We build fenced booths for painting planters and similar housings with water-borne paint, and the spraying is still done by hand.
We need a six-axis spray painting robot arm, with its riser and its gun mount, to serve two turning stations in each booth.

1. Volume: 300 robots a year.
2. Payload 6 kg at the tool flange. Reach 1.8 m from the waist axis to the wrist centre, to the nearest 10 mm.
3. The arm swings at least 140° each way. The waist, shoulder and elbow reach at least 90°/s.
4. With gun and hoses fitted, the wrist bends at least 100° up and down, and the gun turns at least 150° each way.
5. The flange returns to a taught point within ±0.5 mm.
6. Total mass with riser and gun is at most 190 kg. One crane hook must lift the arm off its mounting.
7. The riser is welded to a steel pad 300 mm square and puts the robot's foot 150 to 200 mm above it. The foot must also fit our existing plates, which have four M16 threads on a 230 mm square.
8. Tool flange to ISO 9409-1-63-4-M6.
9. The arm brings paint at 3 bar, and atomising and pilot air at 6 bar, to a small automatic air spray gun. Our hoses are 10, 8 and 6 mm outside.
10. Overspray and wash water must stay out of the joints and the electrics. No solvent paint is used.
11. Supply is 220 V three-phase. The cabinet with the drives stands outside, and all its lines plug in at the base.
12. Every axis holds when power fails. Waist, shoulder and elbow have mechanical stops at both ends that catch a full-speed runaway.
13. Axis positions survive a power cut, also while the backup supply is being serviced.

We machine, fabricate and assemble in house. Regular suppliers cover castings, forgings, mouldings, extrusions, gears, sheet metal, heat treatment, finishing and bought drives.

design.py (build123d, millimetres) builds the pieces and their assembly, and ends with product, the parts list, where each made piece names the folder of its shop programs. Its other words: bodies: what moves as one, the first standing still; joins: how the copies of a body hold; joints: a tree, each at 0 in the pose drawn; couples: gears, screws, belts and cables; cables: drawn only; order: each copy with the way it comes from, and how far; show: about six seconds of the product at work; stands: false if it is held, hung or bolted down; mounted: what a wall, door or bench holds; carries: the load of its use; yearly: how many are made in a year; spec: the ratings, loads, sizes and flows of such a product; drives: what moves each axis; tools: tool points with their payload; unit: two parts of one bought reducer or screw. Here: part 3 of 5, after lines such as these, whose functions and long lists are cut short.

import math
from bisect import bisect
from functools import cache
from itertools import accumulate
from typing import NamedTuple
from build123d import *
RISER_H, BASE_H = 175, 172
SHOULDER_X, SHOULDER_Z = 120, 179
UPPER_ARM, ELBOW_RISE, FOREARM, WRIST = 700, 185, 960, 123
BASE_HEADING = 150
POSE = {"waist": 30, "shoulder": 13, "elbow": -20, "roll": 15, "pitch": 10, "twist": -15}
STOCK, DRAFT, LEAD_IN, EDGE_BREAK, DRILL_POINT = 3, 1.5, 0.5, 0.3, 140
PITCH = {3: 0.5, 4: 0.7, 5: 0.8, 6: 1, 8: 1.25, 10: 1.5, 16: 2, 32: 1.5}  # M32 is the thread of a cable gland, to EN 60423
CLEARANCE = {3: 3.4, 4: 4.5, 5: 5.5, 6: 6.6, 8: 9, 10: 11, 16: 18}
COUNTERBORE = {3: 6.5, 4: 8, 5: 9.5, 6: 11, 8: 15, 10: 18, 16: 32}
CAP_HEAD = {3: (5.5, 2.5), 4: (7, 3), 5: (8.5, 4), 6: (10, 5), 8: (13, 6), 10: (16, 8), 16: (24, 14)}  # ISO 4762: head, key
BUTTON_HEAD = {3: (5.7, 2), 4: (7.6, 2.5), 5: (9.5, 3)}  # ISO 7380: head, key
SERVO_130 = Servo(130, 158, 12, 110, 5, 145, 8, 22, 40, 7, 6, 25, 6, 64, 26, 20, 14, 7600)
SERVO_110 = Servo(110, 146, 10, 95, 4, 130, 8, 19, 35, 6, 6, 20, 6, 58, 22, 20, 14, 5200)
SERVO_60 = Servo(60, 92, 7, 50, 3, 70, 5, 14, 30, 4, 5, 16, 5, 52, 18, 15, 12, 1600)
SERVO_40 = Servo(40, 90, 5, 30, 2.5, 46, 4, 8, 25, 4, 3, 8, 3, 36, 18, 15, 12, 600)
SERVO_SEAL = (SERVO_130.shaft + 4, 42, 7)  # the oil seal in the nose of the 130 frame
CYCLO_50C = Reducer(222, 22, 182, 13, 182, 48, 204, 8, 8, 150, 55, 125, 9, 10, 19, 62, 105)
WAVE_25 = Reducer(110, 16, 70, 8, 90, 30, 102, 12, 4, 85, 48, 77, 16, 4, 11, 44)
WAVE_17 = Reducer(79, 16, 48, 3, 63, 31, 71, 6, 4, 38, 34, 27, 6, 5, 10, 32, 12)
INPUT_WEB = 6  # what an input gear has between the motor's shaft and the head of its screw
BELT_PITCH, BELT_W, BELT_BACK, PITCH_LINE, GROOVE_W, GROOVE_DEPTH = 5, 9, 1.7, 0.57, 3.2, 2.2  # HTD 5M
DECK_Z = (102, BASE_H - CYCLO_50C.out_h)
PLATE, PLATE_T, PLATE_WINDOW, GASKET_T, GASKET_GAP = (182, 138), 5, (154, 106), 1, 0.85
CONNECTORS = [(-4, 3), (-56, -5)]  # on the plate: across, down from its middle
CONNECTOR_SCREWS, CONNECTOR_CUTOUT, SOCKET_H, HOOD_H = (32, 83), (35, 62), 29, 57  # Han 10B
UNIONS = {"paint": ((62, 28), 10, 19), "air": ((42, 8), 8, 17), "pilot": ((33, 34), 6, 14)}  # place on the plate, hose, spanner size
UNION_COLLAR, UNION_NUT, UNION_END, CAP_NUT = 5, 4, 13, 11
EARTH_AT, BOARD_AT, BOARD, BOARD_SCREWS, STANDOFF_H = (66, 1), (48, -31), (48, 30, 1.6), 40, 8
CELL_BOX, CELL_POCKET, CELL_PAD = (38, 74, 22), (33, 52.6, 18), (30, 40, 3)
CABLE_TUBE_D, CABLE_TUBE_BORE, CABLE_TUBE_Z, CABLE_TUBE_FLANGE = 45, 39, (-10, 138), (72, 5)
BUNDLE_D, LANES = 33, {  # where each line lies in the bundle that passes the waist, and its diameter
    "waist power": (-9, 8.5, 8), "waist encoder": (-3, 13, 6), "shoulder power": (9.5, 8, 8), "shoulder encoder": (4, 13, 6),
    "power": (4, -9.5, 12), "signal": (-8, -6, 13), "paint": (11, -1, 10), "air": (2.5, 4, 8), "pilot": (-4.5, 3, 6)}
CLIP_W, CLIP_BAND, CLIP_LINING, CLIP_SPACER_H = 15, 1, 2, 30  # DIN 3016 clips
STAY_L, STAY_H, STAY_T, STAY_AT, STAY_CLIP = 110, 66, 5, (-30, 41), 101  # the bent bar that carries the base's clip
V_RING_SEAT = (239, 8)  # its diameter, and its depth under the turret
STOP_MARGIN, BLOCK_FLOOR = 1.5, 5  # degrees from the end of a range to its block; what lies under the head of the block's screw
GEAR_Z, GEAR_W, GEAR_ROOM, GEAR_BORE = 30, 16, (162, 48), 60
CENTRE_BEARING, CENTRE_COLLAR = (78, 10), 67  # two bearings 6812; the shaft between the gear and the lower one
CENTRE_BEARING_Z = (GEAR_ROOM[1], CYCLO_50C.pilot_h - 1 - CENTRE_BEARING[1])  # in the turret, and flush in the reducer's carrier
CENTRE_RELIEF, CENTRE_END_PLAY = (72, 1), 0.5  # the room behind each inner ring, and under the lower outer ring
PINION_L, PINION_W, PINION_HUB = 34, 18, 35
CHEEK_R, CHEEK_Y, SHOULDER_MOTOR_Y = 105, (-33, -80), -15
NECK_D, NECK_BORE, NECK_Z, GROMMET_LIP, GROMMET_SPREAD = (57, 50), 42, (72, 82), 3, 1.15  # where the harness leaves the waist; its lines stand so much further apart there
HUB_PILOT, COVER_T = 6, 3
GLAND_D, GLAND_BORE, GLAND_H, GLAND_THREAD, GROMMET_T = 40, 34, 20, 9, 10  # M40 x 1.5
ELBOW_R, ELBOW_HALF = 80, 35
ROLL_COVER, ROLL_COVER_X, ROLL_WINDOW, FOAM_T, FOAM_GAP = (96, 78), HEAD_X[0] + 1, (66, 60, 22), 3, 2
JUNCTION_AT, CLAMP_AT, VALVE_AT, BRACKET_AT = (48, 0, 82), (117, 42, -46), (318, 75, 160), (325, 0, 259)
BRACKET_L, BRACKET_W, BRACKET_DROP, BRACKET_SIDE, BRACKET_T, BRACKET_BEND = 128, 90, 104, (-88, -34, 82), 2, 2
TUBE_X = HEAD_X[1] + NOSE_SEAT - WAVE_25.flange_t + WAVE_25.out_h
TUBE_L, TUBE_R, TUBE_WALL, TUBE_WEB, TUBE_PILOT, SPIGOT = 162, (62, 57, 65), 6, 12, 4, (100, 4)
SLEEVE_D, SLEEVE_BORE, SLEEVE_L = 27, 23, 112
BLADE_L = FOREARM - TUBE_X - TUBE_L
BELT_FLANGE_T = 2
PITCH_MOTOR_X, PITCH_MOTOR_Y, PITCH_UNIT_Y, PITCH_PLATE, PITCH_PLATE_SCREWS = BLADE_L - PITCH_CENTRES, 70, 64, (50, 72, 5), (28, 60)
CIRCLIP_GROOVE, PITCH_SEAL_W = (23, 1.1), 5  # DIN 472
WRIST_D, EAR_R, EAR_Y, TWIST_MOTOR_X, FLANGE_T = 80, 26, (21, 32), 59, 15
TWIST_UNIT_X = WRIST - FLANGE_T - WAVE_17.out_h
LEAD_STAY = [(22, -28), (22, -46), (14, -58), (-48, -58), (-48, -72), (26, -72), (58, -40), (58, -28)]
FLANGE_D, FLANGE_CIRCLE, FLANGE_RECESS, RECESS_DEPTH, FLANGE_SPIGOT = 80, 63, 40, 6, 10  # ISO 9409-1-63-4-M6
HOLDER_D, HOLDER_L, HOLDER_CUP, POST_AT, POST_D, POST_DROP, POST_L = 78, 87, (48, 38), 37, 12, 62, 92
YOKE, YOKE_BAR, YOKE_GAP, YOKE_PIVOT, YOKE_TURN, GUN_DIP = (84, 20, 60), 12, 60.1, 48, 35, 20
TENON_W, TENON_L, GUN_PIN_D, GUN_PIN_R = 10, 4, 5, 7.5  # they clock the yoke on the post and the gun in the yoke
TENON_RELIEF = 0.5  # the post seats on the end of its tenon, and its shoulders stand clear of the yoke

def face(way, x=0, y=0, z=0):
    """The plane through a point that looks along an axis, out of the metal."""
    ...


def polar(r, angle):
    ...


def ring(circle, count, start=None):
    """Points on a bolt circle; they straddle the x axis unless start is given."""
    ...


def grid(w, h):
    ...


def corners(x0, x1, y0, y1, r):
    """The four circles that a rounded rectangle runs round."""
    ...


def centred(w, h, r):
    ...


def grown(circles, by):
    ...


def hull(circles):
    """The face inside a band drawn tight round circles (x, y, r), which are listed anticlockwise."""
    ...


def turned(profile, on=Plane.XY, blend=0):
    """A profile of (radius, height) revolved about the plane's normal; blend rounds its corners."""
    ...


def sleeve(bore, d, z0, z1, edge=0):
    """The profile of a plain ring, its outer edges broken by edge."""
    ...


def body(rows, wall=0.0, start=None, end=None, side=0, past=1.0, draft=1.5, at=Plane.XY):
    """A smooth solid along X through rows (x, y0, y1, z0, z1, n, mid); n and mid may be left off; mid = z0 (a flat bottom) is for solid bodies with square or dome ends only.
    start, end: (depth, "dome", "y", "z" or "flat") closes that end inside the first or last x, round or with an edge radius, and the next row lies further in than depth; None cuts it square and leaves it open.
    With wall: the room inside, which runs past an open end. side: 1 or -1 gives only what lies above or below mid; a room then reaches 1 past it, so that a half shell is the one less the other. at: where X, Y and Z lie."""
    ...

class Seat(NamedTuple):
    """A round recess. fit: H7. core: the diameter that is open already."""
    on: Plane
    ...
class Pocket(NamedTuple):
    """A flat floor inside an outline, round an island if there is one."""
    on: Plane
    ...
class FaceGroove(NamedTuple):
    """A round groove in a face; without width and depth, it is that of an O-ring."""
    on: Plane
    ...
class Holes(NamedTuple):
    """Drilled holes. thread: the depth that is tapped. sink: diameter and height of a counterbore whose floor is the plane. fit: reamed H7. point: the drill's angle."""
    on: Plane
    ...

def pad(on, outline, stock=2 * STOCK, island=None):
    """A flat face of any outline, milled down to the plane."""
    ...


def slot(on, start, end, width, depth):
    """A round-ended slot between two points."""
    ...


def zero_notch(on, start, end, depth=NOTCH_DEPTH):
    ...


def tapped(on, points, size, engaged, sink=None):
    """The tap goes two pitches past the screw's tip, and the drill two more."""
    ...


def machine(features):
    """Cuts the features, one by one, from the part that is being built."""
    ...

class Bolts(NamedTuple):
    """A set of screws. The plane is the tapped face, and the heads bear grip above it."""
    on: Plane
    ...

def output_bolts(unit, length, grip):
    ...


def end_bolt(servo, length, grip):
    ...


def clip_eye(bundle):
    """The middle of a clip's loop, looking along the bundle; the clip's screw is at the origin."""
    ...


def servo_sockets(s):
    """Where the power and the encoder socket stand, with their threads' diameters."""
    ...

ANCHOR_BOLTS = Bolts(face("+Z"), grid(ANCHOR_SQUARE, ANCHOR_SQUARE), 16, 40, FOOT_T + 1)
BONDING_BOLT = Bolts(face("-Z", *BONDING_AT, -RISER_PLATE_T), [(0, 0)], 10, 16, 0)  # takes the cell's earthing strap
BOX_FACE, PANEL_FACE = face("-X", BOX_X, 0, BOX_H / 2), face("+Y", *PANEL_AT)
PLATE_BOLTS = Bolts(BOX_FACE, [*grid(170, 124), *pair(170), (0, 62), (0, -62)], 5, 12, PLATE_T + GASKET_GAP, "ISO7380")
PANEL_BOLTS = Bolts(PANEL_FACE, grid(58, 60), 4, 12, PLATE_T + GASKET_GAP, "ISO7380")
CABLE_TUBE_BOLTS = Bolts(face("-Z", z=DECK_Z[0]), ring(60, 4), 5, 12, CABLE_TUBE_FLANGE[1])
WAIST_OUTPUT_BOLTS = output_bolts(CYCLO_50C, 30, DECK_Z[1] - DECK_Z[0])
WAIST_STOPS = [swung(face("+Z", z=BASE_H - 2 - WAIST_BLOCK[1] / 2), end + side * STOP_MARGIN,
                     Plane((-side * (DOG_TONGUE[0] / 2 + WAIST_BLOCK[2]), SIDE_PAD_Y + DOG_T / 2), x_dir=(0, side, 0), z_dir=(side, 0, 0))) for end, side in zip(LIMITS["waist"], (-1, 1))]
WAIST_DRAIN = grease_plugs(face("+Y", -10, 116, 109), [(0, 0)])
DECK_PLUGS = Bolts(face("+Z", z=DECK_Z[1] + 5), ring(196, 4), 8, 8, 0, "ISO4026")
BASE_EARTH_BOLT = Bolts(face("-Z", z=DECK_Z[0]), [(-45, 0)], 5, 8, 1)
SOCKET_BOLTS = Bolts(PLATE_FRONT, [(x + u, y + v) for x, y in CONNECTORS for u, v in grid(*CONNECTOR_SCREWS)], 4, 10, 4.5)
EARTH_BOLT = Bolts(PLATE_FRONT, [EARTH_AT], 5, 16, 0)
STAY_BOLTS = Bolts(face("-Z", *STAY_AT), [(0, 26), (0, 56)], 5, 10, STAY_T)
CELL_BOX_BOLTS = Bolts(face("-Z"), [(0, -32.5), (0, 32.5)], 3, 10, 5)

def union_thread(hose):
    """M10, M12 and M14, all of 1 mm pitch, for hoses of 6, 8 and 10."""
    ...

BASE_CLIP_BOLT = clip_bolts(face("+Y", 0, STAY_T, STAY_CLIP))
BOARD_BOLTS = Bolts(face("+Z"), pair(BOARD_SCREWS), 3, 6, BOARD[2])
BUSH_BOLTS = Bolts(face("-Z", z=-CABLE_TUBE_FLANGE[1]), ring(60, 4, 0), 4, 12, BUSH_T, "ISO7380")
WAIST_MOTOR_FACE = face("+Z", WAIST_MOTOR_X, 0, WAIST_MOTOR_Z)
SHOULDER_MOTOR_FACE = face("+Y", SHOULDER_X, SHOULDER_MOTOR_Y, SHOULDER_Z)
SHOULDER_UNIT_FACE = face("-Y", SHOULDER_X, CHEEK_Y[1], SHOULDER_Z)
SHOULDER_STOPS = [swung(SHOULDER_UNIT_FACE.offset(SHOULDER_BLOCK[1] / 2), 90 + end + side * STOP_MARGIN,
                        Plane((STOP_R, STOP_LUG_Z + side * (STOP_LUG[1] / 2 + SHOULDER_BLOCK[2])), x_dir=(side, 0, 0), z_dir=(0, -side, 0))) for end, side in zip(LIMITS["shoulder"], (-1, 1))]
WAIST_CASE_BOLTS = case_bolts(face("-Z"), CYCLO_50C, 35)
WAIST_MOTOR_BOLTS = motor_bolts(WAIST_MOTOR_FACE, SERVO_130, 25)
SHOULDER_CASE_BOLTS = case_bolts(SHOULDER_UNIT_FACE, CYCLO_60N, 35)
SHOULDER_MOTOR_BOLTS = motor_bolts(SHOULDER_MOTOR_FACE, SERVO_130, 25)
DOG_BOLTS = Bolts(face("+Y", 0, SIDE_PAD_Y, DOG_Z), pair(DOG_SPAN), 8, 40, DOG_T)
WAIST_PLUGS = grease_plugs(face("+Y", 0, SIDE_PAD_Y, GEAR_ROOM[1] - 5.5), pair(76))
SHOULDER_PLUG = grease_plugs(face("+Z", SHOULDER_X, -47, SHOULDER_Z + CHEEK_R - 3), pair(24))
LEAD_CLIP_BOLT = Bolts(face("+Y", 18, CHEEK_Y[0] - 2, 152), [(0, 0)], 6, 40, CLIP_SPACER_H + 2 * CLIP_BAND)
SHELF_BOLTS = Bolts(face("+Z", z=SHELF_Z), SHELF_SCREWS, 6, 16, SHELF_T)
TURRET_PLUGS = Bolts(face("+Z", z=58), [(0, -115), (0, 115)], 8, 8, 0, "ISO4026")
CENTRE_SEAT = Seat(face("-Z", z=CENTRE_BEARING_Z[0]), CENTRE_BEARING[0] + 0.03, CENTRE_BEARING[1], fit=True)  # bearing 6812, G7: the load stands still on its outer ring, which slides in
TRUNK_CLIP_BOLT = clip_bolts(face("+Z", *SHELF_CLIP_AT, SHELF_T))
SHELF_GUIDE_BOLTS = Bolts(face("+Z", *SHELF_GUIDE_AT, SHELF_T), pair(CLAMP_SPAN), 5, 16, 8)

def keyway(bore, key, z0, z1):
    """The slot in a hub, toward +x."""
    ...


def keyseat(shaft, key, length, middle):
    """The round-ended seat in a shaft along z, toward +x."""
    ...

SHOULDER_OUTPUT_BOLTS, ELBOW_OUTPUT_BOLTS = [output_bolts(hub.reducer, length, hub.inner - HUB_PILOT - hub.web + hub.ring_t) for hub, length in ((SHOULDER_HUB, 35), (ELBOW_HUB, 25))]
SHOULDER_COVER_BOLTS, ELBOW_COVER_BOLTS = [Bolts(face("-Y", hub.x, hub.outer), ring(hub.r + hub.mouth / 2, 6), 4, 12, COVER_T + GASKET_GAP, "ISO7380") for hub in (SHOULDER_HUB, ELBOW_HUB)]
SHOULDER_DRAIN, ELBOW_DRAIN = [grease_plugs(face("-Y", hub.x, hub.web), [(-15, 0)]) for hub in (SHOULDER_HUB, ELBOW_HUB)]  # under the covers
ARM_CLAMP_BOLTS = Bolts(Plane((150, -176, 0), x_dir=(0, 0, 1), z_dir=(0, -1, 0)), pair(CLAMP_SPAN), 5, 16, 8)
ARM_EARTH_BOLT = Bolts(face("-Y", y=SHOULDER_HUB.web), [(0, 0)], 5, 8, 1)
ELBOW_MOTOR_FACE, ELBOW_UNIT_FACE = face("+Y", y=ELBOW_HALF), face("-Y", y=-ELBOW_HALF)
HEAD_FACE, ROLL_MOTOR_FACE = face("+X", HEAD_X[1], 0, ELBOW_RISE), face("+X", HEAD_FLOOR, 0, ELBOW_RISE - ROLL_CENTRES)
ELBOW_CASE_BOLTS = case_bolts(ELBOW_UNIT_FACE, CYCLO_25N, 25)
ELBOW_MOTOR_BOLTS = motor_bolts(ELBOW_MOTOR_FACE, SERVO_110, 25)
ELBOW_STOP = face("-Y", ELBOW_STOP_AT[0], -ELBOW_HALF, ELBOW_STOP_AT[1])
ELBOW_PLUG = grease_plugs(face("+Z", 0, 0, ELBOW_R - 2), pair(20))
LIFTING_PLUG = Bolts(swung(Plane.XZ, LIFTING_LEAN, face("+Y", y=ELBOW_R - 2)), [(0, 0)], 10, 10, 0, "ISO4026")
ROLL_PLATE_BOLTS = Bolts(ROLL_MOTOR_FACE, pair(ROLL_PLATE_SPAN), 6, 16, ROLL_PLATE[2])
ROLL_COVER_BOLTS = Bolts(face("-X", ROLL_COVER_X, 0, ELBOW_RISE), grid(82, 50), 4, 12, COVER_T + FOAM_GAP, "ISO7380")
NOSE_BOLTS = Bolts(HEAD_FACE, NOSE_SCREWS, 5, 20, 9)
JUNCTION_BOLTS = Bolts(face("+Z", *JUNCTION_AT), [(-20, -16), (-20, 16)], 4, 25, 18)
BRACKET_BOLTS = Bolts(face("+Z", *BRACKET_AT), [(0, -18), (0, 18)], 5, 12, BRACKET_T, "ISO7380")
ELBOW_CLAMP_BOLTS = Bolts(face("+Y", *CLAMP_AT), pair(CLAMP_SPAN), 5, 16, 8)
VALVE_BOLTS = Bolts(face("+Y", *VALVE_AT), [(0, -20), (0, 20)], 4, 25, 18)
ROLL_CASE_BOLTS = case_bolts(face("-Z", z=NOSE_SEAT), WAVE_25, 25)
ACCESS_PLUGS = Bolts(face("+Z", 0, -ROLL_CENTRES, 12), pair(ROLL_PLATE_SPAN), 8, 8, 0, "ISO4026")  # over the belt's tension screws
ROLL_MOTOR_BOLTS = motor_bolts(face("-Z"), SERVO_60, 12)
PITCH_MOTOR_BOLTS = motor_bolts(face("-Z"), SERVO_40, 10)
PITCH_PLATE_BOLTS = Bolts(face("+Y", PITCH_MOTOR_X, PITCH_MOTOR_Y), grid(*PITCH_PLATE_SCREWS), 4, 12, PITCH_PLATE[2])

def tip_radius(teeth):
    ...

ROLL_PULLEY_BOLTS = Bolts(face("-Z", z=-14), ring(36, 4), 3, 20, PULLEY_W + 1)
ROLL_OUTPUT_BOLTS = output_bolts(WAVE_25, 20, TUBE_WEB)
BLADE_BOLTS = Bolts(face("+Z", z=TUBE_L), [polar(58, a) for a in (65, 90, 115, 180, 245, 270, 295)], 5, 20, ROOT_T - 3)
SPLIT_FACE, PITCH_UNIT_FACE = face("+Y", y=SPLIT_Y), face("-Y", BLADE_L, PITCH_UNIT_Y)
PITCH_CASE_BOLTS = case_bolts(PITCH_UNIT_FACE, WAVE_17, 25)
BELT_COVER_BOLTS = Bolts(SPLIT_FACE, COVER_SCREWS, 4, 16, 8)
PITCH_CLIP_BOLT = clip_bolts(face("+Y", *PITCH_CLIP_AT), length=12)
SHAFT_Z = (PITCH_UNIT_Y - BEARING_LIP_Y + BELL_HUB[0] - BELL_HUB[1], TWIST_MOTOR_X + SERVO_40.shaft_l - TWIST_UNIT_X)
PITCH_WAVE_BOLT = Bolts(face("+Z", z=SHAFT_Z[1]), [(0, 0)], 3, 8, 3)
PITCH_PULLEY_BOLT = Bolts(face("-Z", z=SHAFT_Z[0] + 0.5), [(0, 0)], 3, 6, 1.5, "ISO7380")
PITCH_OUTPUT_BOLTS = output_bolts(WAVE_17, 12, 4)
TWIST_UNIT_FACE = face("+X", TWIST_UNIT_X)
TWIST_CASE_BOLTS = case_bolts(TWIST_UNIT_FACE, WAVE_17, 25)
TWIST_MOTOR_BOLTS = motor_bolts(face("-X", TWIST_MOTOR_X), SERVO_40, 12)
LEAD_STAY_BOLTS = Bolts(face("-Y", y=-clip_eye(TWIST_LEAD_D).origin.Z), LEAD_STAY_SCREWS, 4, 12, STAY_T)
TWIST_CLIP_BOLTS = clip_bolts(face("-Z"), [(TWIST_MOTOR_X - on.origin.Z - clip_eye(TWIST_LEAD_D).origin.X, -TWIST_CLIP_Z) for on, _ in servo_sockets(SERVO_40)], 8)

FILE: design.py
LEAD_STAY_CUTS = [LEAD_STAY_BOLTS.passing(face("+Z", z=STAY_T)), tapped(TWIST_CLIP_BOLTS.on, TWIST_CLIP_BOLTS.points, TWIST_CLIP_BOLTS.size, STAY_T)]


def lead_stay_outline():
    with BuildSketch() as sketch:
        Polygon(*LEAD_STAY, align=None)
        fillet(sketch.vertices(), 4)
    return sketch.sketch


def make_lead_stay():
    """It holds a clip under each of the twist motor's plugs, so that the swinging loops pull on the wrist body."""
    with BuildPart() as part:
        extrude(lead_stay_outline(), STAY_T)
        machine(LEAD_STAY_CUTS)
    return part.part


TWIST_OUTPUT_BOLTS = output_bolts(WAVE_17, 12, 3.5)
TOOL_FACE = face("+Z", z=FLANGE_T)
TOOL_BOLTS = Bolts(TOOL_FACE, ring(FLANGE_CIRCLE, 4), 6, 50, 40)
TOOL_DOWEL = [(0, FLANGE_CIRCLE / 2)]
TOOL_FLANGE = [(0, -2.5), (FLANGE_SPIGOT / 2 - LEAD_IN, -2.5), (FLANGE_SPIGOT / 2 - 0.01, -2), (FLANGE_SPIGOT / 2 - 0.01, 0), (FLANGE_D / 2 - LEAD_IN, 0),
               (FLANGE_D / 2, LEAD_IN), (FLANGE_D / 2, FLANGE_T - LEAD_IN), (FLANGE_D / 2 - LEAD_IN, FLANGE_T), (0, FLANGE_T)]
TOOL_FLANGE_CUTS = [Seat(TOOL_FACE, FLANGE_RECESS, RECESS_DEPTH, fit=True), tapped(TOOL_FACE, TOOL_BOLTS.points, 6, FLANGE_T), Holes(TOOL_FACE, TOOL_DOWEL, 6, 7, fit=True),
                    TWIST_OUTPUT_BOLTS.passing(face("+Z", z=TWIST_OUTPUT_BOLTS.grip), FLANGE_T - RECESS_DEPTH - TWIST_OUTPUT_BOLTS.grip),
                    FaceGroove(face("-Z"), WAVE_17.face_ring), zero_notch(face("-Z"), (FLANGE_D / 2 - 3, 0), (FLANGE_D / 2 + 2, 0))]


def make_tool_flange():
    """The heads of the reducer's screws lie inside the centring bore, and under its floor."""
    with BuildPart() as part:
        add(turned(TOOL_FLANGE))
        machine(TOOL_FLANGE_CUTS)
    return part.part


GUN_HOLDER = [(0, -5), (FLANGE_RECESS / 2 - LEAD_IN, -5), (FLANGE_RECESS / 2 - 0.02, -4.5), (FLANGE_RECESS / 2 - 0.02, 0), (HOLDER_D / 2 - 1, 0), (HOLDER_D / 2, 1),
              (HOLDER_D / 2, HOLDER_L - 1), (HOLDER_D / 2 - 1, HOLDER_L), (0, HOLDER_L)]
POST_FLAT = POST_D / 2 - 1

POST_SET_SCREW = Bolts(face("+X", POST_FLAT + 18, 0, POST_AT), [(0, 0)], 8, 30, 12, "ISO4026")
GUN_HOLDER_CUTS = [
    Seat(face("+Z", z=HOLDER_L), *HOLDER_CUP),
    Holes(face("+Z", z=TOOL_BOLTS.grip), TOOL_BOLTS.points, CLEARANCE[TOOL_BOLTS.size], 0, sink=(COUNTERBORE[TOOL_BOLTS.size], HOLDER_L - TOOL_BOLTS.grip)),
    TOOL_BOLTS.passing(face("-Z")),
    Holes(face("-Z"), [(x, -y) for x, y in TOOL_DOWEL], 6, 8, fit=True),
    POST_SET_SCREW.holes(sink=(CLEARANCE[8], 16)),
    Holes(face("-Y", 0, 1 - HOLDER_D / 2, POST_AT), [(0, 0)], POST_D, POST_L - POST_DROP + HOLDER_D / 2 - 1, sink=(16, 2), fit=True),
]


def make_gun_holder():
    with BuildPart() as part:
        add(turned(GUN_HOLDER))
        machine(GUN_HOLDER_CUTS)
    return part.part


POST_PLAY = 0.05
YOKE_BOLT = Bolts(face("-Z", z=-TENON_L), [(0, 0)], 6, 20, YOKE_BAR - TENON_L)
POST_FLAT_CUT = pad(face("+Y", 0, POST_FLAT, POST_DROP), centred(30, 14, 6), 2)
POST_TENON = Pocket(YOKE_BOLT.on.rotated((0, 0, YOKE_TURN)), [(0, 0, POST_D)], TENON_L + TENON_RELIEF, island=centred(POST_D + 2, TENON_W - 0.03, 1))


def make_gun_post():
    with BuildPart() as part:
        add(turned(sleeve(0, POST_D - POST_PLAY, -TENON_L, POST_L, LEAD_IN)))
        machine([YOKE_BOLT.holes(), POST_FLAT_CUT, POST_TENON])
    return part.part


GUN_BOLTS = [Bolts(face(way, y=side * (YOKE[0] / 2 - YOKE_BAR)), [(0, 0)], 6, 20, YOKE_BAR) for way, side in (("+Y", 1), ("-Y", -1))]
YOKE_OUTLINE = corners(-YOKE[0] / 2, YOKE[0] / 2, -YOKE[2], 0, 2)
GUN_YOKE_CUTS = [Pocket(face("-Y", y=-YOKE[1] / 2), corners(-YOKE_GAP / 2, YOKE_GAP / 2, -YOKE[2] - 14, -YOKE_BAR, 5.5), YOKE[1] + 0.5),
                 Pocket(face("+Z"), centred(POST_D, TENON_W, 2.6), TENON_L), YOKE_BOLT.passing(face("+Z", z=-TENON_L)),
                 slot(face("+X", YOKE[0] / 2), (0, -YOKE_PIVOT - GUN_PIN_R), (0, -YOKE[2] - 1), GUN_PIN_D, YOKE_BAR),
                 *[GUN_BOLTS[0].passing(face(way, side * YOKE[0] / 2, 0, -YOKE_PIVOT)) for way, side in (("+X", 1), ("-X", -1))]]


def make_gun_yoke():
    with BuildPart() as part:
        extrude(Plane.XZ * hull(YOKE_OUTLINE), YOKE[1] / 2, both=True)
        machine(GUN_YOKE_CUTS)
    return part.part


# ================================================================ bought: servo motors
def servo_seat(s):
    return keyseat(s.shaft, s.key, s.key_l, 3 + s.key_l / 2 - s.shaft_l)


def servo_inside(s):
    """The bore of the housing, and the heights of its floor, of the end of the stator and of the end of the brake."""
    return round(0.86 * s.frame), s.flange + 4, round(0.66 * s.length), s.length - s.flange


def servo_bearings(s):
    """Outer diameter and width of the rotor's two bearings, and their heights."""
    _, floor, _, roof = servo_inside(s)
    return 2 * (s.shaft + 4), s.flange - 1, (floor - s.flange + 1, roof)


def make_servo_bearing(s):
    (d, width, _), bore = servo_bearings(s), s.shaft + 4.05
    track, ball = (d + bore) / 2, 0.15 * d
    with BuildPart() as part:
        add(turned(sleeve(track + 0.6 * ball, d, 0, width)))
        with Locations(*[(x, y, width / 2) for x, y in ring(track, 8)]):
            Sphere(ball / 2)
        add(turned(sleeve(bore, track - 0.6 * ball, 0, width)))
    return part.part


def make_servo_case(s):
    bore, floor, _, roof = servo_inside(s)
    on, socket = servo_sockets(s)[0]
    across_corners = s.circle - CAP_HEAD[s.bolt][0] - 1.5
    with BuildPart() as part:
        with BuildSketch():
            RectangleRounded(s.frame, s.frame, s.frame / 12)
            with Locations(*ring(s.circle, 4)):
                Circle(CLEARANCE[s.bolt] / 2, mode=Mode.SUBTRACT)
        extrude(amount=s.flange)
        for z0, z1, less in ((s.flange, 2 * s.flange, 0), (2 * s.flange, s.length / 2, s.frame / 40), (s.length / 2, s.length, 0)):
            with BuildSketch(Plane.XY.offset(z0)):
                Rectangle(s.frame - less, s.frame - less)
                Rectangle(across_corners, across_corners, rotation=45, mode=Mode.INTERSECT)
                if less and s.frame > 100:
                    for turn in (0, 90):
                        with Locations(Rot(Z=turn)), GridLocations(0, 10, 1, 5):
                            Rectangle(s.frame, 4)  # cooling ribs
            extrude(amount=z1 - z0)
        chamfer(part.faces().sort_by(Axis.Z)[-1].edges(), s.frame / 40)
        add(turned(sleeve(0, s.pilot - 0.02, -s.pilot_h, 1, LEAD_IN)))
        add(turned(sleeve(0, socket, -1, socket / 2), on))
        add([turned(sleeve(0, bore, floor, roof)), turned(sleeve(0, s.shaft + 4.1, -s.pilot_h, s.length))], mode=Mode.SUBTRACT)
        d, width, heights = servo_bearings(s)
        add([turned(sleeve(0, d, z, z + width)) for z in heights], mode=Mode.SUBTRACT)
        if s == SERVO_130:
            add(turned(sleeve(0, SERVO_SEAL[1], -s.pilot_h, SERVO_SEAL[2] - s.pilot_h)), mode=Mode.SUBTRACT)
    return part.part


def make_servo_stator(s):
    bore, floor, end, _ = servo_inside(s)
    gap, head = bore / 4 + 0.5, s.frame / 10
    with BuildPart() as part:
        add(turned([(gap + 2, floor + 1), (bore / 2 - 2, floor + 1), (bore / 2 - 2, floor + head), (bore / 2, floor + head), (bore / 2, end - head), (bore / 2 - 2, end - head),
                    (bore / 2 - 2, end), (gap + 2, end), (gap + 2, end - head), (gap, end - head), (gap, floor + head), (gap + 2, floor + head)]))
    return part.part


def make_servo_brake(s):
    bore, _, end, roof = servo_inside(s)
    with BuildPart() as part:
        add(turned(sleeve(s.shaft + 6, bore - 4, end + 4, roof)))
        add(turned(sleeve(0, bore * 0.7, end + 7, end + 10.2)), mode=Mode.SUBTRACT)  # room for the friction disc
    return part.part


def make_servo_encoder(s):
    on, socket = servo_sockets(s)[1]
    with BuildPart() as part:
        add(turned(sleeve(0, s.cap, s.length, s.length + s.cap_h)))
        fillet(part.edges().sort_by(Axis.Z)[-1], s.cap / 16)
        add(turned(sleeve(0, socket, -2, socket / 2), on))
        add(turned(sleeve(0, s.cap - 8, s.length, s.length + s.cap_h / 2)), mode=Mode.SUBTRACT)
    return part.part


def rotor_thread(s):
    return end_bolt(s, 2.2 * s.end_screw, 0).holes()


def make_servo_rotor(s):
    """Shaft, magnets, brake disc and code disc."""
    bore, floor, end, _ = servo_inside(s)
    with BuildPart() as part:
        add(turned(sleeve(0, s.shaft - 0.01, -s.shaft_l, 0, 0.3)))
        for d, z0, z1 in ((s.shaft + 4, -s.shoulder, s.length + 6), (bore / 2, floor + s.frame / 10, end - s.frame / 10),
                          (bore * 0.7 - 2, end + 7.1, end + 10.1), (s.cap - 12, s.length + 4, s.length + 6)):
            add(turned(sleeve(0, d, z0, z1)))
        machine([servo_seat(s), rotor_thread(s)])
    return part.part


def plug_outlet(socket, straight=False):
    return face("+Z", z=1.5 * socket + 5) if straight else face("+X", 1.5 * socket, 0, socket + 3.5)


def make_plug(socket, straight=False):
    """A keyed round plug with its coupling nut."""
    with BuildPart() as part:
        add(turned(sleeve(0, 1.25 * socket + 2, 0.5, 1.5 * socket + 5, socket / 10)))
        if not straight:
            add(turned(sleeve(0, 0.9 * socket, -1.5 * socket, 0, 0.5), plug_outlet(socket)))
        add(turned(sleeve(0, socket, 0, socket / 2)), mode=Mode.SUBTRACT)
    return part.part


# ================================================================ bought: reducers
def core_of(unit):
    return min(unit.out, unit.pilot - 10)


def main_bearing_seat(unit):
    core = core_of(unit) / 2 + 0.05
    return [(core, unit.case_h - 1.5), (core + 7, unit.case_h - 1.5), (core + 7, unit.case_h - 14.5), (core, unit.case_h - 14.5)]


def make_reducer_bearing(unit):
    """The outer race of the joint's main bearing: an angular-contact pair in a cycloidal reducer, crossed rollers in a strain wave one."""
    core = core_of(unit) / 2 + 0.05
    with BuildPart() as part:
        add(turned([*main_bearing_seat(unit), (core, unit.case_h - 13), (core + 5, unit.case_h - 8), (core, unit.case_h - 3)]))
    return part.part


def make_reducer_case(unit):
    """The part that is bolted down by its flange."""
    core = core_of(unit) / 2 + 0.05
    groove = [(unit.pilot / 2, -7.4), (unit.pilot / 2 - 1.5, -7.4), (unit.pilot / 2 - 1.5, -4.6), (unit.pilot / 2, -4.6)] * (unit.pilot > 100)
    with BuildPart() as part:
        add(turned([(core, -unit.pilot_h), (unit.pilot / 2 - LEAD_IN, -unit.pilot_h), (unit.pilot / 2, LEAD_IN - unit.pilot_h), *groove, (unit.pilot / 2, 0), (unit.flange / 2 - 0.02, 0),
                    (unit.flange / 2 - 0.02, unit.flange_t), (unit.case / 2, unit.flange_t), (unit.case / 2, unit.case_h), (core, unit.case_h),
                    *main_bearing_seat(unit)]))
        with Locations(*[(x, y, unit.flange_t) for x, y in ring(unit.circle, unit.count)]):
            Hole(CLEARANCE[unit.bolt] / 2)
    return part.part


def output_threads(unit):
    return Holes(face("+Z", z=unit.out_h), ring(unit.out_circle, unit.out_count, 0), unit.out_bolt, unit.out_thread + 1, unit.out_thread)


CARRIER_SEAT = CENTRE_SEAT._replace(on=face("-Z", z=1 - CYCLO_50C.pilot_h), depth=CENTRE_SEAT.depth + CENTRE_END_PLAY)
CARRIER_CUTS = [CARRIER_SEAT, Seat(CARRIER_SEAT.on.offset(-CARRIER_SEAT.depth), *CENTRE_RELIEF)]


def make_reducer_output(unit):
    """The output flange, with the inner race of the main bearing. The waist's has the seat of the centre gear's lower bearing in its back."""
    core, bore = core_of(unit) / 2, unit.bore / 2
    cup = {WAVE_17: [(FLANGE_SPIGOT / 2, unit.out_h), (FLANGE_SPIGOT / 2, 22), (bore, 22)],
           WAVE_25: [(bore, unit.out_h), (bore, 30), (28, 30), (28, 18), (bore, 18)]}.get(unit, [(bore, unit.out_h)])
    with BuildPart() as part:
        add(turned([(bore, 1 - unit.pilot_h), (core, 1 - unit.pilot_h), (core, unit.case_h - 13), (core + 5, unit.case_h - 8), (core, unit.case_h - 3), (core, unit.case_h + 0.5),
                    (unit.out / 2, unit.case_h + 0.5), (unit.out / 2, unit.out_h - LEAD_IN), (unit.out / 2 - LEAD_IN, unit.out_h), *cup]))
        add(output_threads(unit).cutters(), mode=Mode.SUBTRACT)
        if unit == CYCLO_50C:
            machine(CARRIER_CUTS)
    return part.part


CENTRE_KEY = keyseat(GEAR_BORE, 6, 14, GEAR_Z + 9)


def make_waist_input():
    """The hollow sun gear of the waist reducer, as it stands in the turret. The lower bearing passes over its teeth, up to the collar."""
    bore, wide, (upper, lower) = CABLE_TUBE_D + 2, CENTRE_BEARING[1], CENTRE_BEARING_Z
    with BuildPart() as part:
        add(turned(sleeve(bore, GEAR_BORE - 0.2, -40, GEAR_Z, LEAD_IN)))
        add(turned(sleeve(bore, GEAR_BORE, 0, upper + wide, LEAD_IN)))
        add(turned(sleeve(bore, CENTRE_COLLAR, lower + wide, GEAR_Z, LEAD_IN)))
        add(CENTRE_KEY.cutters(), mode=Mode.SUBTRACT)
    return part.part


def make_input_gear(s, hub, length):
    """A cycloidal reducer's input gear, which comes loose with it and is screwed to the motor's shaft on the bench. Its hub enters the lip seal from the back, over a cone of 18 degrees."""
    r, top, end = s.shaft / 2, -s.shoulder - 0.5, -s.shaft_l
    with BuildPart() as part:
        add(turned([(r, top - 1), (r + 1, top), (hub / 2 - LEAD_IN, top), (hub / 2, top - 1), (hub / 2, end - 14), (hub / 2 - 2, end - 20), (11, end - 26), (11, 1 - length), (10, -length),
                    (5.5, -length), (5.5, end - INPUT_WEB), (3.3, end - INPUT_WEB), (3.3, end), (r, end)]))
        add(keyway(s.shaft, s.key, -s.shaft_l, 0), mode=Mode.SUBTRACT)
    return part.part


def make_hollow_wave_generator():
    with BuildPart() as part:
        add(turned(sleeve(SLEEVE_D + 2, 41.98, ROLL_PULLEY_BOLTS.on.origin.Z, WAVE_25.out_h - 2, LEAD_IN)))
        add(turned(sleeve(SLEEVE_D + 2, WAVE_25.bore - 0.1, -6, WAVE_25.out_h - 4)))
        add(turned(sleeve(SLEEVE_D + 2, 55.9, 18.05, 29.95)))  # cam bearing
        add(ROLL_PULLEY_BOLTS.holes().cutters(), mode=Mode.SUBTRACT)
    return part.part


def make_wave_generator():
    with BuildPart() as part:
        add(turned([(4, -1), (9, -1), (9, 2), (WAVE_17.bore / 2 - 0.05, 2), (WAVE_17.bore / 2 - 0.05, 10), (9, 10), (9, SHAFT_Z[1] + 3), (1.7, SHAFT_Z[1] + 3), (1.7, SHAFT_Z[1]), (4, SHAFT_Z[1])]))
        add(keyway(8, 3, -1, SHAFT_Z[1]), mode=Mode.SUBTRACT)
    return part.part


# ================================================================ bought: standard parts and fittings
@cache
def make_screw(kind, size, length):
    head, key = {"ISO4762": CAP_HEAD, "ISO7380": BUTTON_HEAD, "ISO4026": {size: (size, size / 2)}}[kind][size]
    high = {"ISO4762": size, "ISO7380": 0.55 * size, "ISO4026": 0}[kind]
    crown = [(head / 2, 0.2 * high), (0.42 * head, 0.6 * high), (0.24 * head, high)] if kind == "ISO7380" else [(head / 2, 0.9 * high), (0.45 * head, high)] * bool(high)
    with BuildPart() as part:
        add(turned([(0, -length), (size / 2 - 0.4, -length), (size / 2, 0.4 - length), (size / 2, 0), (head / 2, 0), *crown, (0, high)]))
        with BuildSketch(Plane.XY.offset(high)):
            RegularPolygon(key / 2, 6, major_radius=False)
        extrude(amount=-0.55 * (high or size), mode=Mode.SUBTRACT)
    return part.part


def make_ring(bore, d, h, edge=0):
    """Washers, dowels, cells and bearing rings."""
    with BuildPart() as part:
        add(turned(sleeve(bore, d, 0, h, edge)))
    return part.part


def make_locator(d, high, shank_d, deep, land=0):
    """A locating pin, its head f7 and its shank p6. With a land it is a diamond pin, which bears only across the line to its round fellow."""
    r, shank = d / 2 - 0.01, shank_d / 2 + 0.01
    with BuildPart() as part:
        add(turned([(0, 0), (r, 0), (r, 0.6 * high), (r - d / 10, high), (0, high)]))
        if land:
            with BuildSketch():
                Polygon((r, -land / 2), (r, land / 2), (0, 0.4 * d), (-r, land / 2), (-r, -land / 2), (0, -0.4 * d), align=None)
                Rectangle(d + 2, land)
            extrude(amount=high, mode=Mode.INTERSECT)
        add(turned([(0, -deep), (shank - LEAD_IN, -deep), (shank, 1 - deep), (shank, 0), (0, 0)]))
    return part.part


def make_stop_block(block):
    # It takes one blow at full speed, and is then renewed
    with BuildPart() as part:
        Box(*block, align=(Align.CENTER, Align.CENTER, Align.MIN))
        with Locations((0, 0, block[2])):
            CounterBoreHole(CLEARANCE[5] / 2, 5, block[2] - BLOCK_FLOOR)
    return part.part


def make_nut(bore, flats, h):
    with BuildPart() as part:
        with BuildSketch():
            RegularPolygon(flats / 2, 6, major_radius=False)
            Circle(bore / 2, mode=Mode.SUBTRACT)
        extrude(amount=h)
    return part.part


def make_standoff():
    with BuildPart() as part:
        add(make_nut(3, 5.5, STANDOFF_H))
        add(turned(sleeve(0, 3, -PLATE_T, 1.5)))
    return part.part


def make_key(size, length):
    with BuildPart() as part:
        with BuildSketch():
            SlotOverall(length, size, rotation=90)
        extrude(amount=size)
    return part.part


def make_o_ring(inner):
    with BuildPart() as part:
        Torus(inner / 2 + 1, 1)
    return part.part


def make_lip_seal(shaft, d, width=7):
    """Its rubber case is 0.3 over its bore, to DIN 3760."""
    r = shaft / 2
    with BuildPart() as part:
        add(turned([(d / 2 + 0.15, 0), (d / 2 + 0.15, width), (d / 2 - 1.5, width), (d / 2 - 1.5, 1.5), (r + 2.2, 1.5), (r + 1.6, width - 1), (r + 0.6, width - 1),
                    (r - 0.25, width - 2.5), (r + 0.8, 0)]))
    return part.part


def make_v_ring():
    """It is stretched round the waist reducer's flange, and its lip wipes the step in the base's rim."""
    r, lip = CYCLO_50C.flange / 2, V_RING_SEAT[1] + 0.3
    with BuildPart() as part:
        add(turned([(r - 0.3, 0), (r + 6.5, 0), (r + 6.5, 3.5), (r + 2, 4), (r + 7, lip - 1), (r + 6.5, lip), (r - 0.3, 5)]))
    return part.part


def make_circlip():
    with BuildPart() as part:
        with BuildSketch():
            Circle(CIRCLIP_GROOVE[0] / 2 - 0.02)
            Circle(CIRCLIP_GROOVE[0] / 2 - 2.5, mode=Mode.SUBTRACT)
            Rectangle(CIRCLIP_GROOVE[0], 6, align=(Align.MIN, Align.CENTER), mode=Mode.SUBTRACT)
        extrude(amount=1)
    return part.part


def make_cell_pad():
    with BuildPart() as part:
        extrude(hull(centred(*CELL_PAD[:2], 1)), CELL_PAD[2])
    return part.part


def make_clip(bundle):
    """A rubber-lined band that opens to go round a finished bundle, and that its screw draws shut; drawn as fitted."""
    eye = clip_eye(bundle)
    with BuildPart() as part:
        extrude(hull(corners(eye.origin.X, 7, 1 - CLIP_W / 2, CLIP_W / 2 - 1, 2)), 2 * CLIP_BAND)
        Hole(3.2)
        add(turned(sleeve(bundle, 2 * eye.origin.Z - 0.2, -CLIP_W / 2, CLIP_W / 2, 1), eye))
    return part.part


def make_gland(d=GLAND_D, bore=GLAND_BORE):
    """Body and cap nut. Those of the covers are two halves that close round the cables; the plugs pass the wrist's."""
    with BuildPart() as part:
        add(make_nut(bore, d + 6, 5))
        add([turned(sleeve(bore, d, -GLAND_THREAD, 0, LEAD_IN)), turned(sleeve(bore, d + 4, 1, GLAND_H, 1.5))])
    return part.part


def make_gland_grommet(leads, bore=GLAND_BORE):
    """It is slit from each hole (x, y, d) to its rim, and the gland squeezes it shut on the cables."""
    with BuildPart() as part:
        with BuildSketch():
            Circle(bore / 2 + 0.5)
            for x, y, d in leads:
                with Locations((x, y)):
                    Circle(d / 2 - 0.25, mode=Mode.SUBTRACT)
        extrude(amount=GROMMET_T)
    return part.part


def make_belt(teeth, centres):
    # Only the belt's back is drawn, lying on the tips of both pulleys; its teeth fill their grooves
    wheels = [(0, 0, tip_radius(teeth[0])), (centres, 0, tip_radius(teeth[1]))]
    with BuildPart() as part:
        extrude(hull(grown(wheels, BELT_BACK)), BELT_W)
        extrude(hull(wheels), BELT_W, mode=Mode.SUBTRACT)
    return part.part


LUG_MOUTH = face("+Z", 10, 0, 9)


def make_lug():
    with BuildPart() as part:
        extrude(hull([(0, 0, 5), (LUG_MOUTH.origin.X, 0, 2.6)]), 1)
        add(turned(sleeve(0, 5, -8, 0), LUG_MOUTH))
        Hole(2.65)
    return part.part


def make_waist_grommet():
    """It shuts the turret's neck, and turns with it. Each line has a tight hole, slit to the rim, and its two lips hold it in the neck."""
    r, wall = NECK_BORE / 2 + 0.5, NECK_Z[1] - NECK_Z[0]
    with BuildPart() as part:
        add(turned([(0, -wall - GROMMET_LIP), (r - 1, -wall - GROMMET_LIP), (r + 1.5, -wall), (r, -wall), (r, 0), (NECK_D[1] / 2, 0), (NECK_D[1] / 2 - 1, GROMMET_LIP), (0, GROMMET_LIP)]))
        for x, y, d in LANES.values():
            with Locations((GROMMET_SPREAD * x, GROMMET_SPREAD * y)):
                Hole(d / 2 - 0.25)
    return part.part


def make_base_socket():
    """Bulkhead housing with its insert and locking lever."""
    with BuildPart() as part:
        with BuildSketch():
            RectangleRounded(43, 93, 4)
            with Locations(*grid(*CONNECTOR_SCREWS)):
                Circle(CLEARANCE[4] / 2, mode=Mode.SUBTRACT)
        extrude(amount=SOCKET_BOLTS.grip)
        extrude(hull(centred(43, 73, 5)), SOCKET_H)
        extrude(hull(centred(34, 57, 2)), -14)
        with BuildSketch(Plane.YZ.offset(21.5), Plane.YZ.offset(-23.5)):
            for side in (-1, 1):
                add(hull([(side * 24, 14, 6), (side * 16, SOCKET_H + 10, 4)]))
        extrude(amount=2)
    return part.part


def make_base_hood():
    with BuildPart() as part:
        extrude(hull(centred(42.8, 73, 6)), HOOD_H, taper=1)
        fillet(part.faces().sort_by(Axis.Z)[-1].edges(), 4)
        with BuildSketch(Plane.XY.offset(HOOD_H)):
            RegularPolygon(17, 6, major_radius=False)
        extrude(amount=8)
        add(turned(sleeve(0, 31, HOOD_H, HOOD_H + 20, 3)))
    return part.part


UNION_ENDS = [face("+Z", z=UNION_COLLAR + UNION_END), face("-Z", z=-PLATE_T - UNION_NUT - UNION_END)]
NIPPLE_L = 6


def make_union(line):
    """A threaded body with a nipple at each end, onto which the hose is pushed."""
    _, hose, flats = UNIONS[line]
    bore, (high, low) = hose - 2.6, (end.origin.Z for end in UNION_ENDS)
    with BuildPart() as part:
        add(make_nut(bore, flats, UNION_COLLAR))
        add([turned(sleeve(bore, union_thread(hose), low + NIPPLE_L, high - NIPPLE_L, LEAD_IN)), turned(sleeve(bore, hose - 1.2, low, high, 0.3))])
    return part.part


def make_union_nut(line):
    _, hose, flats = UNIONS[line]
    return make_nut(union_thread(hose), flats, UNION_NUT)


def make_cap_nut(line):
    """It pinches the hose on its nipple."""
    hose = UNIONS[line][1]
    with BuildPart() as part:
        add(make_nut(hose, hose + 7, CAP_NUT))
        add(turned(sleeve(0, union_thread(hose), 0, CAP_NUT - 4)), mode=Mode.SUBTRACT)
    return part.part


JUNCTION_PORTS = {"power": (face("-Y", -4, -33, 12), 17), "signal": (face("-Y", 16, -33, 12), 18), "elbow power": (face("+Y", 22, 31, 9), 12), "elbow encoder": (face("+Y", 6, 31, 9), 10),
                  "roll power": (face("+X", 38, -19, 6), 8), "roll encoder": (face("+X", 38, -19, 16), 8), "wrist": (Plane((43, 0, 25), x_dir=(0, 1, 0), z_dir=(0.64, 0, 0.77)), 24)}


def make_junction():
    with BuildPart() as part:
        extrude(hull(corners(-28, 32, -25, 25, 5)), 22)
        add([turned(sleeve(0, d, -18, 0, 1), on) for on, d in JUNCTION_PORTS.values()])
        add(JUNCTION_BOLTS.passing(face("+Z", z=JUNCTION_BOLTS.grip), 6).cutters(), mode=Mode.SUBTRACT)
    return part.part


def make_wrist_connector():
    with BuildPart() as part:
        add(turned([(0, -11), (16, -11), (16, 0), (21, 0), (21, 4), (15, 5), (13, 14), (0, 14)]))
    return part.part


VALVE_PORTS = {"in": face("+Y", 16, 46, 12), "out": face("+Y", -10, 46, 12), "coil": face("-X", -28, 0, 12)}


def make_valve():
    with BuildPart() as part:
        extrude(hull(corners(-22, 26, -34, 34, 3)), 22)
        extrude(Plane.XY.offset(1) * hull(corners(20, 52, -30, 24, 4)), 24)
        add([turned(sleeve(4, 12, -14, 0, 1), on) for on in VALVE_PORTS.values()])
        add(VALVE_BOLTS.passing(face("+Z", z=VALVE_BOLTS.grip), 6).cutters(), mode=Mode.SUBTRACT)
    return part.part


GUN_PORTS = [face("-X", -40, y, z) for y, z in ((0, -26), (14, -22), (-14, -22))]


def make_spray_gun():
    """It sprays along +x: air cap with its horns, body with trunnions, locating pin and fan knobs, piston housing and needle knob."""
    with BuildPart() as part:
        extrude(Plane.YZ * hull(corners(-22, 22, -34, 18, 6)), 20, both=True)
        add(turned([(0, -62), (8, -62), (8, -50), (5, -50), (5, -46), (13, -46), (15, -44), (15, 40), (19, 40), (19, 52), (13, 55), (4, 57), (1, 60), (0, 60)], Plane.YZ))
        for z in (-11, 11):
            add(turned([(0, 52), (4.5, 52), (3, 67), (0, 67)], face("+X", z=z)))
        add(turned(sleeve(0, 22, -GUN_BOLTS[0].on.origin.Y, GUN_BOLTS[0].on.origin.Y), Plane.XZ))
        x, z = polar(GUN_PIN_R, GUN_DIP - 90)
        add(turned(sleeve(0, GUN_PIN_D - 0.03, -1, 6, LEAD_IN), face("+Y", x, GUN_BOLTS[0].on.origin.Y, z)))
        for lean in (-25, 25):
            add(turned([(0, 10), (4, 10), (4, 32), (7.5, 32), (7.5, 46), (0, 46)], Plane((30, 0, 0), x_dir=(1, 0, 0), z_dir=(0, *polar(1, lean)))))
        add([turned(sleeve(0, 13, -22, 0, 1), on) for on in GUN_PORTS])
        machine([*(bolt.holes() for bolt in GUN_BOLTS), *(Holes(on, [(0, 0)], 4, 30) for on in GUN_PORTS)])
    return part.part


# ================================================================ where everything stands
FRAMES = {"base": Pos(Z=RISER_H) * Rot(Z=BASE_HEADING)}
FRAMES["turret"] = FRAMES["base"] * Pos(Z=BASE_H) * Rot(Z=POSE["waist"])
FRAMES["upper arm"] = FRAMES["turret"] * Pos(SHOULDER_X, 0, SHOULDER_Z) * Rot(Y=-90 - POSE["shoulder"])
FRAMES["elbow"] = FRAMES["upper arm"] * Pos(X=UPPER_ARM) * Rot(Y=90 - POSE["elbow"])
FRAMES["forearm"] = FRAMES["elbow"] * Pos(TUBE_X + TUBE_L, 0, ELBOW_RISE) * Rot(X=POSE["roll"])
FRAMES["wrist"] = FRAMES["forearm"] * Pos(X=BLADE_L) * Rot(Y=-POSE["pitch"])
FRAMES["flange"] = FRAMES["wrist"] * Rot(X=POSE["twist"]) * face("+X", WRIST).location


class Spot(NamedTuple):
    """A place in the product, and the body that it moves with."""
    body: str
    at: Location

    def __mul__(self, shift):
        return Spot(self.body, self.at * (shift.location if isinstance(shift, Plane) else shift))

    def on(self, body):
        return Spot(body, self.at)

    @property
    def way(self):
        return self.at.z_axis.direction


BASE, TURRET, ARM, ELBOW, BLADE, HAND, TOOL = (Spot(*item) for item in FRAMES.items())
REAR_PLATE, SIDE_PANEL = BASE * BOX_FACE.offset(GASKET_GAP), BASE * PANEL_FACE.offset(GASKET_GAP)
BOARD_SPOT = REAR_PLATE * face("-Z", *BOARD_AT, -STANDOFF_H)
TUBE = BLADE * face("+X", -TUBE_L)
ROLL_UNIT, PITCH_UNIT = ELBOW * face("+X", TUBE_X - WAVE_25.out_h, 0, ELBOW_RISE), BLADE * PITCH_UNIT_FACE
ROLL_INPUT, PITCH_INPUT, SUN = ROLL_UNIT.on("roll input"), PITCH_UNIT.on("pitch input"), TURRET.on("centre gear")
CASES = {"waist": TURRET * face("-Z"), "shoulder": TURRET * SHOULDER_UNIT_FACE, "elbow": ELBOW * ELBOW_UNIT_FACE, "roll": ROLL_UNIT, "pitch": PITCH_UNIT, "twist": HAND * TWIST_UNIT_FACE}
OUTPUTS = {"waist": BASE * face("-Z", z=BASE_H), "shoulder": ARM * face("-Y", y=CHEEK_Y[1]), "elbow": ARM * face("-Y", UPPER_ARM, -ELBOW_HALF),
           "roll": TUBE * Pos(Z=-WAVE_25.out_h), "pitch": HAND * face("-Y", y=PITCH_UNIT_Y), "twist": TOOL * Pos(Z=TWIST_UNIT_X - WRIST)}
MOTORS = {"waist": (SERVO_130, TURRET * WAIST_MOTOR_FACE * Rot(Z=90)), "shoulder": (SERVO_130, TURRET * SHOULDER_MOTOR_FACE * Rot(Z=90)),
          "elbow": (SERVO_110, ELBOW * ELBOW_MOTOR_FACE * Rot(Z=90)), "roll": (SERVO_60, ELBOW * ROLL_MOTOR_FACE * face("-Z") * Rot(Z=-90)),
          "pitch": (SERVO_40, BLADE * PITCH_PLATE_BOLTS.on * face("-Z")), "twist": (SERVO_40, HAND * TWIST_MOTOR_BOLTS.on * Rot(Z=90))}
ROTORS = {joint: spot.on(f"{joint} rotor") * Rot(Z=-90) for joint, (_, spot) in MOTORS.items()}
PLUG_TURNS = {"waist": (180, 180), "shoulder": (0, 0), "elbow": (180, 180), "roll": (180, 180), "pitch": (-45, -45), "twist": (0, 0)}  # power, encoder
PLUGS = {joint: [spot * on * Rot(Z=turn) for (on, _), turn in zip(servo_sockets(servo), PLUG_TURNS[joint])] for joint, (servo, spot) in MOTORS.items()}
SOCKETS = [REAR_PLATE * Pos(x, y, PLATE_T) for x, y in CONNECTORS]
JUNCTION, VALVE, BRACKET = ELBOW * JUNCTION_BOLTS.on, ELBOW * VALVE_BOLTS.on, ELBOW * BRACKET_BOLTS.on
WRIST_CONNECTOR = ELBOW * face("-X", BRACKET_AT[0] - BRACKET_L, 0, ELBOW_RISE)
SHELF_SPOT = TURRET * SHELF_BOLTS.on
GUIDES = [ARM * ARM_CLAMP_BOLTS.on, ELBOW * ELBOW_CLAMP_BOLTS.on, SHELF_SPOT * SHELF_GUIDE_BOLTS.on]
STAY, WRIST_STAY = REAR_PLATE * STAY_BOLTS.on, HAND * LEAD_STAY_BOLTS.on
BASE_CLIP, PITCH_CLIP = STAY * BASE_CLIP_BOLT.on * Rot(Z=180), BLADE * PITCH_CLIP_BOLT.on * Rot(Z=90)
TWIST_CLIPS = [WRIST_STAY * place for place in TWIST_CLIP_BOLTS.places(0)]
UNION_SPOTS = {line: REAR_PLATE * Pos(*at, PLATE_T) for line, (at, _, _) in UNIONS.items()}
BLOCKS = {"Waist": [BASE * on for on in WAIST_STOPS], "Shoulder": [TURRET * on for on in SHOULDER_STOPS]}

LEAD_CLIP, TRUNK_CLIP = TURRET * LEAD_CLIP_BOLT.on.offset(CLIP_SPACER_H), SHELF_SPOT * TRUNK_CLIP_BOLT.on
COVERS = [ARM * SHOULDER_COVER_BOLTS.on.offset(GASKET_GAP), ARM * ELBOW_COVER_BOLTS.on.offset(GASKET_GAP), ELBOW * ROLL_COVER_BOLTS.on.offset(FOAM_GAP)]
GROMMETS = [cover * Pos(Z=COVER_T + GLAND_H - GROMMET_T) for cover in COVERS]
POST = TOOL * Plane((0, -POST_DROP, POST_AT), x_dir=(0, 0, 1), z_dir=(0, 1, 0))
GUN = POST * Rot(Z=YOKE_TURN - 90) * Pos(Z=-YOKE_PIVOT) * Rot(Y=GUN_DIP)

# Screws are class 12.9 and go in with medium thread locker, which also seals those in through holes; earth screws bear on bare metal.
SCREWS = {
    "Deck plug": (BASE, DECK_PLUGS), "Base earth screw": (BASE, BASE_EARTH_BOLT), "Arm earth screw": (ARM, ARM_EARTH_BOLT), "Roll cover screw": (ELBOW, ROLL_COVER_BOLTS),
    "Anchor bolt": (BASE, ANCHOR_BOLTS), "Plate screw": (BASE, PLATE_BOLTS), "Panel screw": (BASE, PANEL_BOLTS), "Socket screw": (REAR_PLATE, SOCKET_BOLTS),
    "Earth screw": (REAR_PLATE, EARTH_BOLT), "Board screw": (BOARD_SPOT, BOARD_BOLTS), "Cell holder screw": (SIDE_PANEL, CELL_BOX_BOLTS), "Cable tube screw": (BASE, CABLE_TUBE_BOLTS),
    "Waist case screw": (TURRET, WAIST_CASE_BOLTS), "Waist output screw": (OUTPUTS["waist"], WAIST_OUTPUT_BOLTS), "Waist motor screw": (TURRET, WAIST_MOTOR_BOLTS),
    "Waist shaft screw": (ROTORS["waist"], end_bolt(SERVO_130, 16, 4)), "Waist drain plug": (BASE, WAIST_DRAIN), "Dog screw": (TURRET, DOG_BOLTS), "Waist grease plug": (TURRET, WAIST_PLUGS),
    "Shoulder case screw": (TURRET, SHOULDER_CASE_BOLTS), "Shoulder output screw": (OUTPUTS["shoulder"], SHOULDER_OUTPUT_BOLTS), "Shoulder motor screw": (TURRET, SHOULDER_MOTOR_BOLTS),
    "Shoulder shaft screw": (ROTORS["shoulder"], end_bolt(SERVO_130, 20, INPUT_WEB + 1)), "Shoulder drain plug": (ARM, SHOULDER_DRAIN), "Shoulder grease plug": (TURRET, SHOULDER_PLUG),
    "Shoulder cover screw": (ARM, SHOULDER_COVER_BOLTS), "Elbow cover screw": (ARM, ELBOW_COVER_BOLTS), "Arm guide screw": (ARM, ARM_CLAMP_BOLTS),
    "Elbow case screw": (ELBOW, ELBOW_CASE_BOLTS), "Elbow output screw": (OUTPUTS["elbow"], ELBOW_OUTPUT_BOLTS), "Elbow motor screw": (ELBOW, ELBOW_MOTOR_BOLTS),
    "Elbow shaft screw": (ROTORS["elbow"], end_bolt(SERVO_110, 20, INPUT_WEB + 1)), "Elbow drain plug": (ARM, ELBOW_DRAIN), "Elbow grease plug": (ELBOW, ELBOW_PLUG),
    "Junction screw": (ELBOW, JUNCTION_BOLTS), "Bracket screw": (ELBOW, BRACKET_BOLTS), "Elbow guide screw": (ELBOW, ELBOW_CLAMP_BOLTS), "Valve screw": (ELBOW, VALVE_BOLTS),
    "Roll plate screw": (ELBOW, ROLL_PLATE_BOLTS), "Roll motor screw": (ELBOW * ROLL_MOTOR_FACE, ROLL_MOTOR_BOLTS), "Roll shaft screw": (ROTORS["roll"], end_bolt(SERVO_60, 12, 2)),
    "Roll pulley screw": (ROLL_INPUT, ROLL_PULLEY_BOLTS), "Roll case screw": (ELBOW * HEAD_FACE, ROLL_CASE_BOLTS), "Roll housing screw": (ELBOW, NOSE_BOLTS),
    "Access plug": (ELBOW * HEAD_FACE, ACCESS_PLUGS), "Roll output screw": (OUTPUTS["roll"], ROLL_OUTPUT_BOLTS), "Wrist arm screw": (TUBE, BLADE_BOLTS),
    "Pitch plate screw": (BLADE, PITCH_PLATE_BOLTS), "Pitch motor screw": (BLADE * PITCH_PLATE_BOLTS.on, PITCH_MOTOR_BOLTS), "Pitch shaft screw": (ROTORS["pitch"], end_bolt(SERVO_40, 8, BELT_FLANGE_T + 0.5)),
    "Pitch pulley screw": (PITCH_INPUT, PITCH_PULLEY_BOLT), "Wave generator screw": (PITCH_INPUT, PITCH_WAVE_BOLT),
    "Pitch case screw": (BLADE, PITCH_CASE_BOLTS), "Pitch output screw": (OUTPUTS["pitch"], PITCH_OUTPUT_BOLTS), "Belt cover screw": (BLADE, BELT_COVER_BOLTS),
    "Twist motor screw": (HAND, TWIST_MOTOR_BOLTS), "Twist shaft screw": (ROTORS["twist"], end_bolt(SERVO_40, 8, 3)), "Twist case screw": (HAND, TWIST_CASE_BOLTS),
    "Twist output screw": (OUTPUTS["twist"], TWIST_OUTPUT_BOLTS), "Holder screw": (TOOL * Pos(Z=-FLANGE_T), TOOL_BOLTS), "Post set screw": (TOOL, POST_SET_SCREW),
    "Yoke screw": (POST, YOKE_BOLT), "Left gun screw": (GUN, GUN_BOLTS[0]), "Right gun screw": (GUN, GUN_BOLTS[1]), "Bonding screw": (BASE, BONDING_BOLT),
    "Base clip screw": (STAY, BASE_CLIP_BOLT), "Lead clip screw": (TURRET, LEAD_CLIP_BOLT), "Trunk clip screw": (SHELF_SPOT, TRUNK_CLIP_BOLT),
    "Shelf screw": (TURRET, SHELF_BOLTS), "Shelf guide screw": (SHELF_SPOT, SHELF_GUIDE_BOLTS), "Harness stay screw": (REAR_PLATE, STAY_BOLTS),
    "Bush screw": (BASE * Pos(Z=DECK_Z[0]), BUSH_BOLTS), "Turret plug": (TURRET, TURRET_PLUGS), "Lifting plug": (ELBOW, LIFTING_PLUG),
    "Pitch clip screw": (BLADE, PITCH_CLIP_BOLT), "Lead stay screw": (HAND, LEAD_STAY_BOLTS), "Twist clip screw": (WRIST_STAY, TWIST_CLIP_BOLTS),
}

DARK, GREY, WHITE, BLACK = "#3d4042 paint", "#b6b9b9 paint", "#ecebe2 paint", "#2b2c30 paint"
# The foundry heat-treats the A356 castings to T6 before they are milled
IRON, CAST_ALU, ALU, MILD, GEAR_STEEL, ACETAL = "ductile iron", "aluminium A356", "aluminium 6061-T6", "mild steel S235", "case-hardening steel 16MnCr5", "acetal (POM)"
PIECES, SPOTS = {}, {}


def made(name, material, finish, *spots):
    PIECES[name], SPOTS[name] = {"folder": name.lower().replace(" ", "_"), "material": material, "finish": finish}, spots


def bought(name, order_as, *spots, **more):
    PIECES[name], SPOTS[name] = {"bought": order_as, **more}, spots


def thread(on, d, length, male, pitch=1):
    return {"male": male, "d": d, "pitch": pitch, "from": on.origin, "to": on.origin + on.z_dir * length}


def threads_of(*features):
    return [thread(Plane(holes.on.location * Pos(x, y)), holes.d, -holes.thread, False, PITCH[holes.d]) for holes in features for x, y in holes.points]


def under_screws(*names):
    return [SCREWS[name][0] * place for name in names for place in SCREWS[name][1].places(0)]


made("Riser tube", MILD, WHITE, BASE * Pos(Z=-RISER_H))
made("Riser plate", MILD, WHITE, BASE)
made("Base", IRON, DARK, BASE)
made("Connector plate", MILD, DARK, REAR_PLATE)
made("Connector gasket", "rubber NBR", "black rubber", BASE * BOX_FACE)
made("Harness stay", MILD, "zinc steel", STAY)
made("Battery panel", MILD, DARK, SIDE_PANEL)
made("Panel gasket", "rubber NBR", "black rubber", BASE * PANEL_FACE)
made("Cell holder", ACETAL, "white plastic", SIDE_PANEL * face("-Z"))
made("Battery board", "FR4", "green plastic", BOARD_SPOT)
made("Cable tube", "steel C45", "blackened steel", BASE * Pos(Z=DECK_Z[0]))
made("Harness bush", ACETAL, "black plastic", SPOTS["Cable tube"][0] * BUSH_BOLTS.on)
made("Stop post", "alloy steel 42CrMo4", "blackened steel", ELBOW * ELBOW_STOP)
made("Turret", IRON, DARK, TURRET)
made("Stop dog", MILD, DARK, TURRET * DOG_BOLTS.on)
made("Harness shelf", MILD, DARK, SHELF_SPOT)
made("Centre gear", GEAR_STEEL, "steel", SUN * Pos(Z=GEAR_Z))
made("Waist pinion", GEAR_STEEL, "steel", ROTORS["waist"] * Pos(Z=-SERVO_130.shoulder - PINION_L))
made("Upper arm", CAST_ALU, GREY, ARM)
made("Shoulder cover", "aluminium 5052-H32", GREY, COVERS[0])
made("Elbow cover", "aluminium 5052-H32", GREY, COVERS[1])
made("Shoulder cover gasket", "rubber NBR", "black rubber", ARM * SHOULDER_COVER_BOLTS.on)
made("Elbow cover gasket", "rubber NBR", "black rubber", ARM * ELBOW_COVER_BOLTS.on)
made("Shoulder clamp ring", "steel C45", "blackened steel", ARM * SHOULDER_DRAIN.on)
made("Elbow clamp ring", "steel C45", "blackened steel", ARM * ELBOW_DRAIN.on)
made("Hose guide", ACETAL, "black plastic", *GUIDES)
made("Elbow housing", CAST_ALU, GREY, ELBOW)
made("Cable bracket", "steel DC01", GREY, BRACKET)
made("Roll cover", "aluminium 5052-H32", GREY, COVERS[2])
made("Roll cover gasket", "foam", "black rubber", ELBOW * ROLL_COVER_BOLTS.on)
made("Roll housing", CAST_ALU, GREY, ELBOW * HEAD_FACE)
made("Roll motor plate", MILD, "zinc steel", ELBOW * ROLL_MOTOR_FACE)
